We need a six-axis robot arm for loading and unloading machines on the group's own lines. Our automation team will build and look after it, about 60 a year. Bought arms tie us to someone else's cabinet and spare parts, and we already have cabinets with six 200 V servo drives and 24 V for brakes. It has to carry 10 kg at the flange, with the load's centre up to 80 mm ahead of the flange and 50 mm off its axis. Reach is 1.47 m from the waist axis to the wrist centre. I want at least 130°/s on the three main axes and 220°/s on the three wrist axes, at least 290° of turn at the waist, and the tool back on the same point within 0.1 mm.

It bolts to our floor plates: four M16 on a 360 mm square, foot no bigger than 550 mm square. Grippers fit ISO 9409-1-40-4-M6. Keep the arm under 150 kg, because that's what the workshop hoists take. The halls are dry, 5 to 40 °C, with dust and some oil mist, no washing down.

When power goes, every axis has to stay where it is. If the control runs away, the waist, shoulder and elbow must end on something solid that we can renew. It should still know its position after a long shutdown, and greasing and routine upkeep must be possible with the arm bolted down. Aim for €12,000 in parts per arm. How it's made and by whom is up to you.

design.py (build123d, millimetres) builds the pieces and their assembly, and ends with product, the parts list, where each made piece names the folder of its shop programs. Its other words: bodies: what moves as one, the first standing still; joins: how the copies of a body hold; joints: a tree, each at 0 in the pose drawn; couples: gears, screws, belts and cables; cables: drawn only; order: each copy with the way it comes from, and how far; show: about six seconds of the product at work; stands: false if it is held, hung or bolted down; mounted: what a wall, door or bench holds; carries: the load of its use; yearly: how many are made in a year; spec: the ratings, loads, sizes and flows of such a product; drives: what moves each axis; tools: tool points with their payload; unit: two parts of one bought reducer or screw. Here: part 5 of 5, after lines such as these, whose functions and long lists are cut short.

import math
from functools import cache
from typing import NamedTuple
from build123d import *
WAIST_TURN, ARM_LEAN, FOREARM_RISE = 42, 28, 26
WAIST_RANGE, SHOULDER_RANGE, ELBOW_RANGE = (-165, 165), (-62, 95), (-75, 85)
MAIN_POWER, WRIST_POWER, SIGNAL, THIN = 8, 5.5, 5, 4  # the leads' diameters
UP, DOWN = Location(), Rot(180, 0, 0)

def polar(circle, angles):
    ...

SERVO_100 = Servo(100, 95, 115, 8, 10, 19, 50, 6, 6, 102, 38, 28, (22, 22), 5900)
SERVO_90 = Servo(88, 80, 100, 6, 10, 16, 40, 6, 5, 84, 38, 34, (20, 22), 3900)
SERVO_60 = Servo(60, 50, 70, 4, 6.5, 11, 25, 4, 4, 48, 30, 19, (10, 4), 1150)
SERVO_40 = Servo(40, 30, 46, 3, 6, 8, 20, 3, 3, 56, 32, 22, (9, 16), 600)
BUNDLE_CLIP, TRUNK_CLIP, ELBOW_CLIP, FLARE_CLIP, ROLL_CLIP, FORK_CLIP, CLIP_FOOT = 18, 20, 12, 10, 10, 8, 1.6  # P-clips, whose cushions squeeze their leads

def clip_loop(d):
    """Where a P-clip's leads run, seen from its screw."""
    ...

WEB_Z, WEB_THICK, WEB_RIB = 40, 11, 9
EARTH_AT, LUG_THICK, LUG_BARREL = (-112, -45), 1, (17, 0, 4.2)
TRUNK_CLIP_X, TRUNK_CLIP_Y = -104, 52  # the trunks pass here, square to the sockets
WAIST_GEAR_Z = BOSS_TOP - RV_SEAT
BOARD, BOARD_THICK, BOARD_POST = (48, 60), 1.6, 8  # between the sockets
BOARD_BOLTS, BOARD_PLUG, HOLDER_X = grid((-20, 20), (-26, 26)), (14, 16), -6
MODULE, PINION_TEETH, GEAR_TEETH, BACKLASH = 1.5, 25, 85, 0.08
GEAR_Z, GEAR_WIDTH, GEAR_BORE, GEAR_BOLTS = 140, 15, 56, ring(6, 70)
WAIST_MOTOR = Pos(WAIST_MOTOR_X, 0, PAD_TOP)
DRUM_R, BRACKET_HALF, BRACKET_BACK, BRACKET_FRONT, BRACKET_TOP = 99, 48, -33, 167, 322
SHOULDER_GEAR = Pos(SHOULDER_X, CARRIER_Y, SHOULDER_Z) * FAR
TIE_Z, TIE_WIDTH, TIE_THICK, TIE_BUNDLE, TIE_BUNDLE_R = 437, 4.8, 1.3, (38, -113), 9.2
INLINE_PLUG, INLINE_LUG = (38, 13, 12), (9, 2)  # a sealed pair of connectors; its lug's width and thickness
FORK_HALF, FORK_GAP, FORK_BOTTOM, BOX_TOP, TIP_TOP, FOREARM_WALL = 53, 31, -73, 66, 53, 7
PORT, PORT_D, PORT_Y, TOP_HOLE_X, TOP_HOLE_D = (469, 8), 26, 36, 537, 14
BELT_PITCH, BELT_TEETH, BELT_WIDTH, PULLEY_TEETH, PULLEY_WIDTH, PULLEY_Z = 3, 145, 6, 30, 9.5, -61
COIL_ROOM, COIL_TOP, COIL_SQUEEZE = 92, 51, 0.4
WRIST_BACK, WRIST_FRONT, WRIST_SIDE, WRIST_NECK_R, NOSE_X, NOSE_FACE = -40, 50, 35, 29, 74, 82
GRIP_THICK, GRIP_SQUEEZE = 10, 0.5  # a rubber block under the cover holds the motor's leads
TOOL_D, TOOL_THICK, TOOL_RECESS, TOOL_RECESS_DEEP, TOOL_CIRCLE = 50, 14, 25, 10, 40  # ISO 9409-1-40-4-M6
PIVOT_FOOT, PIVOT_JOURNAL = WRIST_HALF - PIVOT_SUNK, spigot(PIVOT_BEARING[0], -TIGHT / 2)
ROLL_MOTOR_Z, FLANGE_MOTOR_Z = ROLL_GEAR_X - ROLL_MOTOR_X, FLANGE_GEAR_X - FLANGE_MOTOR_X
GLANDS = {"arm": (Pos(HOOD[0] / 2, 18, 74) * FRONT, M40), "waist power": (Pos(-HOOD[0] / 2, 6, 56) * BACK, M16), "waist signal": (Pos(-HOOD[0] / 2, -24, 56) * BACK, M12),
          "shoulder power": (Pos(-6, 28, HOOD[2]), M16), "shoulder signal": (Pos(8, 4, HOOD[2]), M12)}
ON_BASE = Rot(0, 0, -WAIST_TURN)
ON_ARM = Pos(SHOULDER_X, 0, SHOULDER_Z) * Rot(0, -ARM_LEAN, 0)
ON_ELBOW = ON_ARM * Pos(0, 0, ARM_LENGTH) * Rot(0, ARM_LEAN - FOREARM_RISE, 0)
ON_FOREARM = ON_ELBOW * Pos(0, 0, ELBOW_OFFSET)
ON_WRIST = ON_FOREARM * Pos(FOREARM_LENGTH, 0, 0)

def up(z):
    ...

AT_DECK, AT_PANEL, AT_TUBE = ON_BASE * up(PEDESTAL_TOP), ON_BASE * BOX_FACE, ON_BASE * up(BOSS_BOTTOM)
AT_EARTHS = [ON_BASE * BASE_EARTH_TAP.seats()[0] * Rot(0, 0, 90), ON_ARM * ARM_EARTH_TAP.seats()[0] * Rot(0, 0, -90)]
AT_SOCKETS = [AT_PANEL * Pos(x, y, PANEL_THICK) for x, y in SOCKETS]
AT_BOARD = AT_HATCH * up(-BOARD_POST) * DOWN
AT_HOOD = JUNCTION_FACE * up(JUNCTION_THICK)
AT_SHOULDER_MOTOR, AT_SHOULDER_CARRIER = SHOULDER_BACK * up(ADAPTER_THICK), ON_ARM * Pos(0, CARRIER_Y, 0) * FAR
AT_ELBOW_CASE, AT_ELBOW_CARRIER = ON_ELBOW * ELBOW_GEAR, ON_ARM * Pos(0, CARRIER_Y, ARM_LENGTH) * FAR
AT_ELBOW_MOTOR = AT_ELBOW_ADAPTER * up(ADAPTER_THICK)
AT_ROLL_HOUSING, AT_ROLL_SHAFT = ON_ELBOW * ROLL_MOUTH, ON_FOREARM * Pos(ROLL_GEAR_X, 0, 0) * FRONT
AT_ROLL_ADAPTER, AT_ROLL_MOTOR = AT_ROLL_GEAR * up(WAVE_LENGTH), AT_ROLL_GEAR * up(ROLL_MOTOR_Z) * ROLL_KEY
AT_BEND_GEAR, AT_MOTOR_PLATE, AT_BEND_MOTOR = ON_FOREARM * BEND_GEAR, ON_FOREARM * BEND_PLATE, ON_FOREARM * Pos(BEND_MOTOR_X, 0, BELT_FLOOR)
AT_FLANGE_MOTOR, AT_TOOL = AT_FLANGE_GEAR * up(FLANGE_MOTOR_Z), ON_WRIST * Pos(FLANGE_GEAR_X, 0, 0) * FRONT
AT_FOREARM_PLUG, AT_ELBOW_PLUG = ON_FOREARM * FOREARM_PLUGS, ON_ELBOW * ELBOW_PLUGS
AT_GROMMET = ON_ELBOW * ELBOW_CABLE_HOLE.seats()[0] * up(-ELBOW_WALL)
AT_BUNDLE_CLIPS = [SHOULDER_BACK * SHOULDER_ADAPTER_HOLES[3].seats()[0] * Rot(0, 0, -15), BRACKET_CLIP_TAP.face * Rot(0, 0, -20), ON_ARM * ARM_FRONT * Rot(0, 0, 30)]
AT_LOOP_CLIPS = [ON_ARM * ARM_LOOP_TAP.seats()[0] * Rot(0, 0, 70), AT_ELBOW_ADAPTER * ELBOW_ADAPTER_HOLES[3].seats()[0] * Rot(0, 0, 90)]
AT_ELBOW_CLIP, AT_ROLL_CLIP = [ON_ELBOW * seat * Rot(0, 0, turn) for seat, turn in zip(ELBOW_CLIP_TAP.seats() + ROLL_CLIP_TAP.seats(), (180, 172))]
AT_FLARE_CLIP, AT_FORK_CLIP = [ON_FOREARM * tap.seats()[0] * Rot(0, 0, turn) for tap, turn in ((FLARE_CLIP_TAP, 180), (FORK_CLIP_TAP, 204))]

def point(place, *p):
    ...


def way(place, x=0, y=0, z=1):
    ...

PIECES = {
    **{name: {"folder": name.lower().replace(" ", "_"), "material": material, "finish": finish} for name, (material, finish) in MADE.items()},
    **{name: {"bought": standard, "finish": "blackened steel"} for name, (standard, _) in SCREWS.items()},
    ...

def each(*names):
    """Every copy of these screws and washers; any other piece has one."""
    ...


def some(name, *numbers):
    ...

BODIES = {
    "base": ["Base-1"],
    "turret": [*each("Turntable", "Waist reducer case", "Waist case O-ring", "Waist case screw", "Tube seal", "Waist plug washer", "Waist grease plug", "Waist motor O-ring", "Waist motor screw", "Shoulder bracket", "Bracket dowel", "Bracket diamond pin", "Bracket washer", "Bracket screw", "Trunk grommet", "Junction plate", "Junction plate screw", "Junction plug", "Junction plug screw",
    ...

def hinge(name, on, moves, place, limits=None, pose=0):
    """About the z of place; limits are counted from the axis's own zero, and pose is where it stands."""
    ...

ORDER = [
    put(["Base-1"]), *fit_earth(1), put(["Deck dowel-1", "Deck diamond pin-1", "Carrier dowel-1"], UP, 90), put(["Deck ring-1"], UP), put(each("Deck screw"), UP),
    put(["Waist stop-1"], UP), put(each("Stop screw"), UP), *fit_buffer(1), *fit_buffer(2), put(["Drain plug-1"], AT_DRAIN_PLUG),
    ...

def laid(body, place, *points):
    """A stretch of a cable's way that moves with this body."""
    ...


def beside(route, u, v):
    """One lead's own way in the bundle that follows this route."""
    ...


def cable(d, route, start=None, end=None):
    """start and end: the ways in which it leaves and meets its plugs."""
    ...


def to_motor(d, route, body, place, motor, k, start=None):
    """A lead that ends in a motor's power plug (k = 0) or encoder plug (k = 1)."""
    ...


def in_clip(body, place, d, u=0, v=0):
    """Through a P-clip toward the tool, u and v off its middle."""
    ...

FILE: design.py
def from_gland(name, *points):
    place, (_, height) = GLANDS[name]
    return laid("turret", AT_HOOD * place, (0, 0, height)) + laid("turret", UP, *points)


def at_plug(body, place, end, side):
    """The cable seal at one end of the in-line plug for power (side 1) or for the encoder (-1)."""
    return laid(body, place, (end * INLINE_PLUG[0] / 2, side * INLINE_PLUG[1] / 2, INLINE_PLUG[2] / 2))


def trunk(d, loop, side, x, bend, u, v):
    """From a socket across the connector box, back through a clip under the floor, and up the cable tube to the junction plug.
    x is its place in the clip, u and v its place in the tube."""
    level = WEB_Z - clip_loop(TRUNK_CLIP if side > 0 else FLARE_CLIP)[2]
    below = laid("base", ON_BASE, *loop, *[(TRUNK_CLIP_X + x, side * (TRUNK_CLIP_Y + y), level) for y in (6, -6)], *bend, (-v, u, 50), (-v, u, 75))
    px, py, _ = below[-1][1]
    above = laid("turret", UP, (px, py, 175), (px, py, 203), (px, py + 11, 230 - py), (px, BRACKET_HALF - 2, 243 - py))
    return cable(d, below + above, way(ON_BASE, 1, 0, 0), (0, 1, 0))


# The trunks' loops in the base let the connector plate come 100 out; with their clips open, they bring the junction plug's insert out to the hand.
SIGNAL_LOOP = ((-201, 59, 62), (-172, 45, 57), (-162, 20, 48), (-174, -14, 34), (-186, -50, 24), (-173, -88, 19), (-136, -98, 20), (-107, -75, 29))
WRIST_LOOP = ((-201, -53, 62), (-178, -43, 62), (-163, -18, 59), (-153, 21, 45), (-170, 54, 35), (-166, 85, 29), (-135, 102, 26), (-105, 86, 28))
MAIN_LOOP = ((-201, -65, 62), (-170, -53, 65), (-153, -22, 50), (-160, 2, 31), (-188, 42, 20), (-177, 85, 12), (-136, 96, 14), (-110, 71, 26))
MAIN_BEND = ((-101, 22, 22), (-69, 6, 9), (-39, 9, 10), (-10, 8, 24))
WRIST_BEND = ((-89, 19, 26), (-62, 4, 18), (-35, 0, 16), (-14, -1, 28))
SIGNAL_BEND = ((-97, -22, 26), (-60, -5, 10), (-40, -8, 8), (-9, -8, 23))
# The harness is clipped under the shoulder motor and high on the drum, so that it stays above the waist's stop. From there to the clip on the arm's front edge
# it is free for 430: the two clips are set askew, and throw this loop to the far side, clear of the buffers. It goes on under the arm's tie and along the elbow.
BUNDLE = [*from_gland("arm", (96, 125, 226), (128, 110, 210), (155, 85, 201)), *in_clip("turret", AT_BUNDLE_CLIPS[0], BUNDLE_CLIP)[::-1], *laid("turret", UP, (236, 62, 221), (262, 36, 256), (254, 24, 300)), *in_clip("turret", AT_BUNDLE_CLIPS[1], BUNDLE_CLIP),
          *laid("turret", UP, (207, 59, 377), (180, 92, 409)), *laid("lower arm", ON_ARM, (82, 114, 127), (60, 111, 175), (45, 81, 216), (40, 37, 246), (43, -8, 275)), *in_clip("lower arm", AT_BUNDLE_CLIPS[2], BUNDLE_CLIP),
          *laid("lower arm", ON_ARM, (53, -78, 368), (49, -104, 405), (*TIE_BUNDLE, TIE_Z), (31, -124, 505)),
          *laid("elbow", ON_ELBOW, (16, -123, 20), (13, -117, 66), (6, -93, 110), (-2, -64, 158), (0, -58, 200), (20, -58, 230), (58, -56, 236), (95, -55.5, 235))]
AT_EARTH_LEAD, AT_TIE, AT_ELBOW = 20, 23, 25  # the earth lead, the elbow's and the roll's leave the bundle after this many points


def to_wrist(route, packed, closed):
    """One of the wrist's four leads: its place among the nine, and where the four close up after the others have left."""
    return beside(route, *packed)[:AT_ELBOW] + beside(route, *closed)[AT_ELBOW:]


ARM_EARTH_WAY = [*beside(BUNDLE, 5.3, -5.1)[:AT_EARTH_LEAD], *laid("lower arm", ON_ARM, (47, -47, 357), (16, -50, 368), (-18, -51, 344)), *laid("lower arm", AT_EARTHS[1], LUG_BARREL)]
# From a clip on the arm's outer face the elbow's leads hang as a loop, which crosses to the far side below the elbow's buffers and rises to a clip beside the motor.
ELBOW_POWER_WAY = [*beside(BUNDLE, 1.7, 4.8)[:AT_TIE], *laid("lower arm", ON_ARM, (19, -117, 490), (-13, -119, 506), (-43, -118, 480), (-55, -119, 400)), *in_clip("lower arm", AT_LOOP_CLIPS[0], ELBOW_CLIP, -2.2),
                   *laid("lower arm", ON_ARM, (-100, -112, 238), (-126, -84, 203), (-150, -40, 194), (-165, 5, 214), (-164, 45, 268), (-145, 66, 350), (-113, 66, 440)), *laid("elbow", ON_ELBOW, (-89, 58, -52)),
                   *in_clip("elbow", AT_LOOP_CLIPS[1], ELBOW_CLIP, 2.2), *laid("elbow", ON_ELBOW, (-84, 66, 42), (-88, 98, 66), (-100, 134, 52), (-96, 149, 14))]
ELBOW_SIGNAL_WAY = [*beside(BUNDLE, 0, -6.6)[:AT_TIE], *laid("lower arm", ON_ARM, (39, -135, 500), (2, -134, 535), (-42, -123, 512), (-59, -118, 450), (-72, -118, 370)), *in_clip("lower arm", AT_LOOP_CLIPS[0], ELBOW_CLIP, 3.7),
                    *laid("lower arm", ON_ARM, (-107, -106, 246), (-116, -70, 218), (-116, -22, 216), (-112, 20, 244), (-104, 50, 300), (-95, 62, 370), (-86, 62, 445)), *laid("elbow", ON_ELBOW, (-80, 57, -52)),
                    *in_clip("elbow", AT_LOOP_CLIPS[1], ELBOW_CLIP, -3.7), *laid("elbow", ON_ELBOW, (-74, 68, 50), (-62, 100, 90), (-65, 136, 104), (-82, 168, 82), (-94, 184, 30))]
ROLL_ROOM = (((-14, -12, 114), (-20, 24, 138), (-24, 54, 164), (-2, 68, 181), (16, 56, 182)), ((-6, -12, 112), (-4, 30, 132), (2, 62, 160), (26, 69, 182), (43, 53, 182)))  # inside the elbow, behind the motor
ROLL_WAYS = [[*beside(BUNDLE, 6.4 * s, 0)[:AT_ELBOW], *laid("elbow", ON_ELBOW, (-6 - 3 * s, -112, 46), (-18 - 3 * s, -87, 66 + s), (-8 - 2 * s, -62, 78 + 2 * s)), *in_clip("elbow", AT_ROLL_CLIP, ROLL_CLIP, -2.4 * s), *at_plug("elbow", AT_ELBOW_PLUG, -1, s)] for s in (-1, 1)]
ROLL_TURNS = (((104, -64, 61), (105, -83, 72), (87, -92, 85), (46, -79, 96), (8, -76, 103)), ((108, -65, 73), (110, -85, 84), (88, -97, 96), (47, -80, 102), (9, -77, 109)))
ROLL_TAILS = [[*at_plug("elbow", AT_ELBOW_PLUG, 1, s), *laid("elbow", ON_ELBOW, *turn), *laid("elbow", AT_GROMMET, *[(0, s * SIGNAL / 2, z) for z in (10, -2)]), *laid("elbow", ON_ELBOW, *room)] for s, turn, room in zip((-1, 1), ROLL_TURNS, ROLL_ROOM)]
BEND_POWER_WAY = [*to_wrist(BUNDLE, (-4.6, 4.3), (-2.1, 2.6)), *laid("elbow", ON_FOREARM, (150, -64, 81), (198, -76, 73), (229, -94, 56), (244, -110, 26)), *laid("forearm", ON_FOREARM, (272, -124, -12), (330, -116, -28), (390, -94, -22), (432, -82, -6), (461, -69, 5), (PORT[0], -48, PORT[1]), (PORT[0], -35, PORT[1]), (486, -10, 14), (520, 0, 19))]
# Over the neck the leads swing out to the far side, which leaves them enough to wind half a turn either way.
TOP_RUN = [*laid("elbow", ON_FOREARM, (140, -54, 76), (190, -26, 74), (228, 30, 66)), *laid("forearm", ON_FOREARM, (268, 66, 58), (314, 50, 54), (346, 10, 48), (376, -7, 46))]
BEND_SIGNAL_WAY = [*to_wrist(BUNDLE, (-2.3, 0.4), (2.8, 2.8)), *laid("elbow", ON_FOREARM, (136, -49, 84), (186, -20, 86), (226, 34, 78)), *laid("forearm", ON_FOREARM, (268, 70, 72), (316, 54, 64), (350, 12, 56), (378, -6, 52)), *in_clip("forearm", AT_FLARE_CLIP, FLARE_CLIP, 0, 3),
                   *laid("forearm", ON_FOREARM, (465, -10, 62), (527, -16, 71), (570, -14, 82), (592, 8, 86), (574, 28, 90), (548, 15, 90), (TOP_HOLE_X, 0, 70), (TOP_HOLE_X, 0, 64), (TOP_HOLE_X, 0, 58))]
FLANGE_WAYS = [[*to_wrist(BUNDLE + TOP_RUN, packed, (2.6 * s, -2.2)), *in_clip("forearm", AT_FLARE_CLIP, FLARE_CLIP, -2.3 * s, -0.9), *laid("forearm", ON_FOREARM, (430, -15 + 3 * s, 54), (458, -42, 50 + 3 * s), (490, -57, 28 + 3 * s), (528, -59, 7 + 5 * s)), *at_plug("forearm", AT_FOREARM_PLUG, -1, s)] for s, packed in ((-1, (-4.6, -4.7)), (1, (1.5, -1.9)))]
# From their plugs on, the flange motor's leads are loose, highly flexible cores of 1.2 in two thin braided sleeves. They climb the thin cheek, and lie one on the other as a coil
# of two turns under its cover; its radius stays between 22 and 44, and it takes up 160 degrees either way. From there they pass down the pivot and round the motor's end.
COIL_TURNS, COIL_R = 2, (COIL_ROOM / 2 - THIN / 2 - 1, 22)
COIL = [polar(2 * (COIL_R[0] + (COIL_R[1] - COIL_R[0]) * k / (8 * COIL_TURNS)), (180 - 45 * k,))[0] for k in range(8 * COIL_TURNS + 1)]
PIVOT_RUNS = (((-19, -19, 46), (-24, 0, 45), (-18, 18, 45), (3, 23, 46), (14, 9, 40), (7, -2, 29), (-8, -1, 24)), ((-14, -13, 49), (-21, 0, 48), (-15, 16, 48), (3, 19, 49), (13, 7, 43), (8, -4, 33), (-9, -5, 26)))
WRIST_TURNS = (((-54, 5, 27), (-63, 16, 17), (-53, 24, 7)), ((-57, 2, 24), (-66, 14, 14), (-59, 23, -1)))


def flange_tail(s, k):
    z, (x, y, _), level = COIL_TOP - THIN + COIL_SQUEEZE / 2 + s * (THIN - COIL_SQUEEZE) / 2, SERVO_40.plugs[k], PIVOT_FOOT + COIL_SQUEEZE / 4 - THIN / 2
    coil = [(u, v, z) for u, v in COIL]
    return [*at_plug("forearm", AT_FOREARM_PLUG, 1, s), *laid("forearm", ON_FOREARM, (616 + s, -58.5, -23 + 3.5 * s)), *in_clip("forearm", AT_FORK_CLIP, FORK_CLIP, -2 * s), *laid("forearm", ON_FOREARM, (666 - 1.5 * s, -60, 2 + 1.5 * s), (686 - 1.5 * s, -67, 26 + 1.5 * s), (705, -68, z - 4)),
            *laid("forearm", ON_WRIST, *[(-COIL_R[0], v, z) for v in (-FORK_HALF, 4 - FORK_HALF, -20)], *coil[:8]), *laid("wrist", ON_WRIST, *coil[8:-2], *PIVOT_RUNS[s > 0], *[(u, -s * THIN / 2, level) for u in (-22, WRIST_BACK)], *WRIST_TURNS[s > 0], (WRIST_BACK, y, x), (WRIST_BACK + GRIP_THICK, y, x))]


CABLES = [
    trunk(11, MAIN_LOOP, 1, -4.5, MAIN_BEND, 5.5, -1.6), trunk(9, WRIST_LOOP, 1, 5.5, WRIST_BEND, 0, 6.7), trunk(11, SIGNAL_LOOP, -1, 0, SIGNAL_BEND, -5.5, -1.6),
    cable(3, laid("base", AT_BOARD, (*BOARD_PLUG, BOARD_THICK + 6)) + laid("base", ON_BASE, (-184, -26, 79), (-180, -56, 83), (-162, -72, 84), (-145, -54, 84), (-148, 0, 84), (-152, 50, 83), (-168, 74, 78)) + laid("base", AT_SOCKETS[1], (10, 10, -14)), way(AT_BOARD), way(AT_PANEL)),  # the hatch comes 150 out
    cable(3, laid("base", AT_SOCKETS[0], (13, 0, -14)) + laid("base", ON_BASE, (-172, -54, 75), (-156, -12, 74), (-150, 40, 70), (-131, 60, 63), (-113, 38, 58), (-112, 0, 55)) + laid("base", AT_EARTHS[0], LUG_BARREL), way(AT_PANEL, z=-1), way(AT_EARTHS[0], -1, 0, 0)),
    cable(3, ARM_EARTH_WAY, end=way(AT_EARTHS[1], -1, 0, 0)),
    to_motor(MAIN_POWER, from_gland("waist power", (-90, 91, 246), (-156, 73, 255), (-182, 32, 273)), "turret", WAIST_MOTOR, SERVO_90, 0, (-1, 0, 0)),
    to_motor(SIGNAL, from_gland("waist signal", (-80, 92, 282), (-125, 62, 308), (-154, 42, 347), (-180, 21, 355), (-184, 3, 333)), "turret", WAIST_MOTOR, SERVO_90, 1, (-1, 0, 0)),
    to_motor(MAIN_POWER, from_gland("shoulder power", (-12, 207, 235), (-18, 213, 261), (-6, 198, 288), (28, 179, 291)), "turret", AT_SHOULDER_MOTOR, SERVO_100, 0, (0, 1, 0)),
    to_motor(SIGNAL, from_gland("shoulder signal", (13, 201, 254), (27, 214, 280)), "turret", AT_SHOULDER_MOTOR, SERVO_100, 1, (0, 1, 0)),
    to_motor(MAIN_POWER, ELBOW_POWER_WAY, "elbow", AT_ELBOW_MOTOR, SERVO_90, 0), to_motor(SIGNAL, ELBOW_SIGNAL_WAY, "elbow", AT_ELBOW_MOTOR, SERVO_90, 1),
    *[cable(d, route, end=way(AT_ELBOW_PLUG, 1, 0, 0)) for d, route in zip((SIGNAL, WRIST_POWER), ROLL_WAYS)],
    *[to_motor(d, route, "elbow", AT_ROLL_MOTOR, SERVO_60, k, way(AT_ELBOW_PLUG, 1, 0, 0)) for d, k, route in zip((SIGNAL, WRIST_POWER), (1, 0), ROLL_TAILS)],
    to_motor(WRIST_POWER, BEND_POWER_WAY, "forearm", AT_BEND_MOTOR, SERVO_60, 0), to_motor(THIN, BEND_SIGNAL_WAY, "forearm", AT_BEND_MOTOR, SERVO_60, 1),
    *[cable(d, route, end=way(AT_FOREARM_PLUG, 1, 0, 0)) for d, route in zip((SIGNAL, WRIST_POWER), FLANGE_WAYS)],
    *[to_motor(THIN, flange_tail(s, k), "wrist", AT_FLANGE_MOTOR, SERVO_40, k, way(AT_FOREARM_PLUG, 1, 0, 0)) for s, k in ((1, 0), (-1, 1))],
]

product = {
    "name": "Six-axis industrial robot arm, 10 kg, 1.47 m",
    "yearly": 60,
    "pieces": PIECES,
    "bodies": BODIES,
    "joins": [
        ["Centre bearing inner ring-1", "Waist reducer sun gear-1", "press"], ["Centre bearing inner ring-2", "Waist reducer sun gear-1", "press"],
        ["Roll bearing inner ring-1", "Roll shaft-1", "press"], ["Pivot bearing inner ring-1", "Pivot sleeve-1", "press"],
        *[[ring, "Bend reducer wave generator-1", "press"] for ring in some("Input bearing inner ring", 1, 2)],
        ["Tube seal-1", "Turntable-1", "press"], ["Input seal-1", "Shoulder adapter-1", "press"], ["Input seal-2", "Elbow adapter-1", "press"], ["Roll seal-1", "Roll housing-1", "press"],
        *[[dowel, "Turntable-1", "press"] for dowel in each("Bracket dowel", "Bracket diamond pin")], *[[dowel, "Base-1", "press"] for dowel in ("Deck dowel-1", "Deck diamond pin-1", "Carrier dowel-1")], *[[dowel, "Lower arm-1", "press"] for dowel in some("Carrier dowel", 2, 3)],
        *[[dowel, f"{axis} reducer flexspline-1", "press"] for dowel, axis in zip(some("Output dowel", 1, 2, 3), ("Roll", "Bend", "Flange"))], ["Roll housing dowel-1", "Elbow housing-1", "press"], ["Neck dowel-1", "Forearm-1", "press"],
        ["Lead grip-1", "Wrist cover-1", "glue"],
        ["Trunk grommet-1", "Shoulder bracket-1", "press"], ["Elbow grommet-1", "Elbow housing-1", "press"],
        ["Port grommet-1", "Forearm-1", "press"], ["Port blanking plug-1", "Forearm-1", "press"], ["Top grommet-1", "Forearm-1", "press"],
        ["Cable tie-1", "Lower arm-1", "tie"],
    ],
    "joints": [
        hinge("waist", "base", "turret", up(WAIST_GEAR_Z + 40), WAIST_RANGE, WAIST_TURN),
        hinge("centre gear", "turret", "centre gear", up(GEAR_Z)), hinge("waist rotor", "turret", "waist rotor", WAIST_MOTOR),
        hinge("shoulder", "turret", "lower arm", SHOULDER_GEAR * up(30), SHOULDER_RANGE, -ARM_LEAN), hinge("shoulder rotor", "turret", "shoulder rotor", AT_SHOULDER_MOTOR),
        hinge("elbow", "lower arm", "elbow", AT_ELBOW_CASE * up(30), ELBOW_RANGE, ARM_LEAN - FOREARM_RISE), hinge("elbow rotor", "elbow", "elbow rotor", AT_ELBOW_MOTOR),
        # The roll's zero is where its leads lie unwound, with the cheeks above and below.
        hinge("roll", "elbow", "forearm", AT_ROLL_SHAFT, (-180, 180)), hinge("roll rotor", "elbow", "roll rotor", AT_ROLL_SHAFT * up(-ROLL_MOTOR_Z)),
        hinge("bend", "forearm", "wrist", ON_WRIST, (-115, 115)), hinge("bend input", "forearm", "bend input", ON_WRIST * up(PULLEY_Z)), hinge("bend rotor", "forearm", "bend rotor", AT_BEND_MOTOR),
        hinge("flange", "wrist", "flange", AT_TOOL, (-360, 360)), hinge("flange rotor", "wrist", "flange rotor", AT_TOOL * up(-FLANGE_MOTOR_Z)),
    ],
    "couples": [
        # The teeth inside the bought reducers are not drawn
        {"follows": "centre gear", "drive": "waist", "ratio": -32.54, "between": ["Waist reducer sun gear-1", "Waist reducer carrier-1"], "unit": True},
        {"follows": "waist rotor", "drive": "centre gear", "ratio": -GEAR_TEETH / PINION_TEETH, "between": ["Waist pinion-1", "Waist gear-1"]},
        {"follows": "shoulder rotor", "drive": "shoulder", "ratio": 121, "between": ["Shoulder reducer sun gear-1", "Shoulder reducer carrier-1"], "unit": True},
        {"follows": "elbow rotor", "drive": "elbow", "ratio": -81, "between": ["Elbow reducer sun gear-1", "Elbow reducer carrier-1"], "unit": True},
        {"follows": "roll rotor", "drive": "roll", "ratio": -80, "between": ["Roll reducer wave generator-1", "Roll reducer flexspline-1"], "unit": True},
        {"follows": "bend input", "drive": "bend", "ratio": -80, "between": ["Bend reducer wave generator-1", "Bend reducer flexspline-1"], "unit": True},
        {"follows": "bend rotor", "drive": "bend input", "between": ["Pulley-1", "Pulley-2"], "belt": "Belt-1"},
        {"follows": "flange rotor", "drive": "flange", "ratio": -50, "between": ["Flange reducer wave generator-1", "Flange reducer flexspline-1"], "unit": True},
    ],
    # Each rating is the lesser of the reducer's and of motor torque x ratio x efficiency (0.8 cycloidal, 0.7 strain wave).
    "drives": [{"joint": axis.lower(), "by": [f"{axis} motor stator-1", f"{axis} motor rotor-1"], "rated": rated, "peak": peak, "speed": speed, "brake": True}
               for axis, rated, peak, speed in (("Waist", 275, 820, 163), ("Shoulder", 460, 1380, 148), ("Elbow", 205, 612, 223), ("Roll", 24, 51, 250), ("Bend", 24, 51, 270), ("Flange", 11, 33, 337))],
    "tools": [{"on": "Tool flange-1", "at": point(AT_TOOL, 0, 0, TOOL_THICK), "payload_kg": 10}],
    "cables": CABLES,
    "order": ORDER,
    "show": [
        {"move": {"waist": -42, "shoulder": 60, "elbow": 5, "roll": -90, "bend": 50}, "seconds": 1.6},
        {"move": {"flange": 180}, "seconds": 0.7},
        {"move": {"waist": 50, "shoulder": 25, "elbow": -15, "bend": 105}, "seconds": 1.3},
        {"move": {"shoulder": 55, "elbow": 15, "bend": 45, "flange": -180}, "seconds": 1.2},
        {"move": {"waist": 0, "shoulder": 0, "elbow": 0, "roll": 0, "bend": 0, "flange": 0}, "seconds": 1.5},
    ],
    "carries": [{"on": ["Tool flange-1"], "newtons": 100}],
    "stands": False,
    "mounted": ["Base-1"],
    "spec": {"grams": 130000, "mates": [["Tool flange-1", "PCD 40"]], "loads": [{"on": "Tool flange-1", "newtons": 200, "way": [0, 0, -1]}]},
}
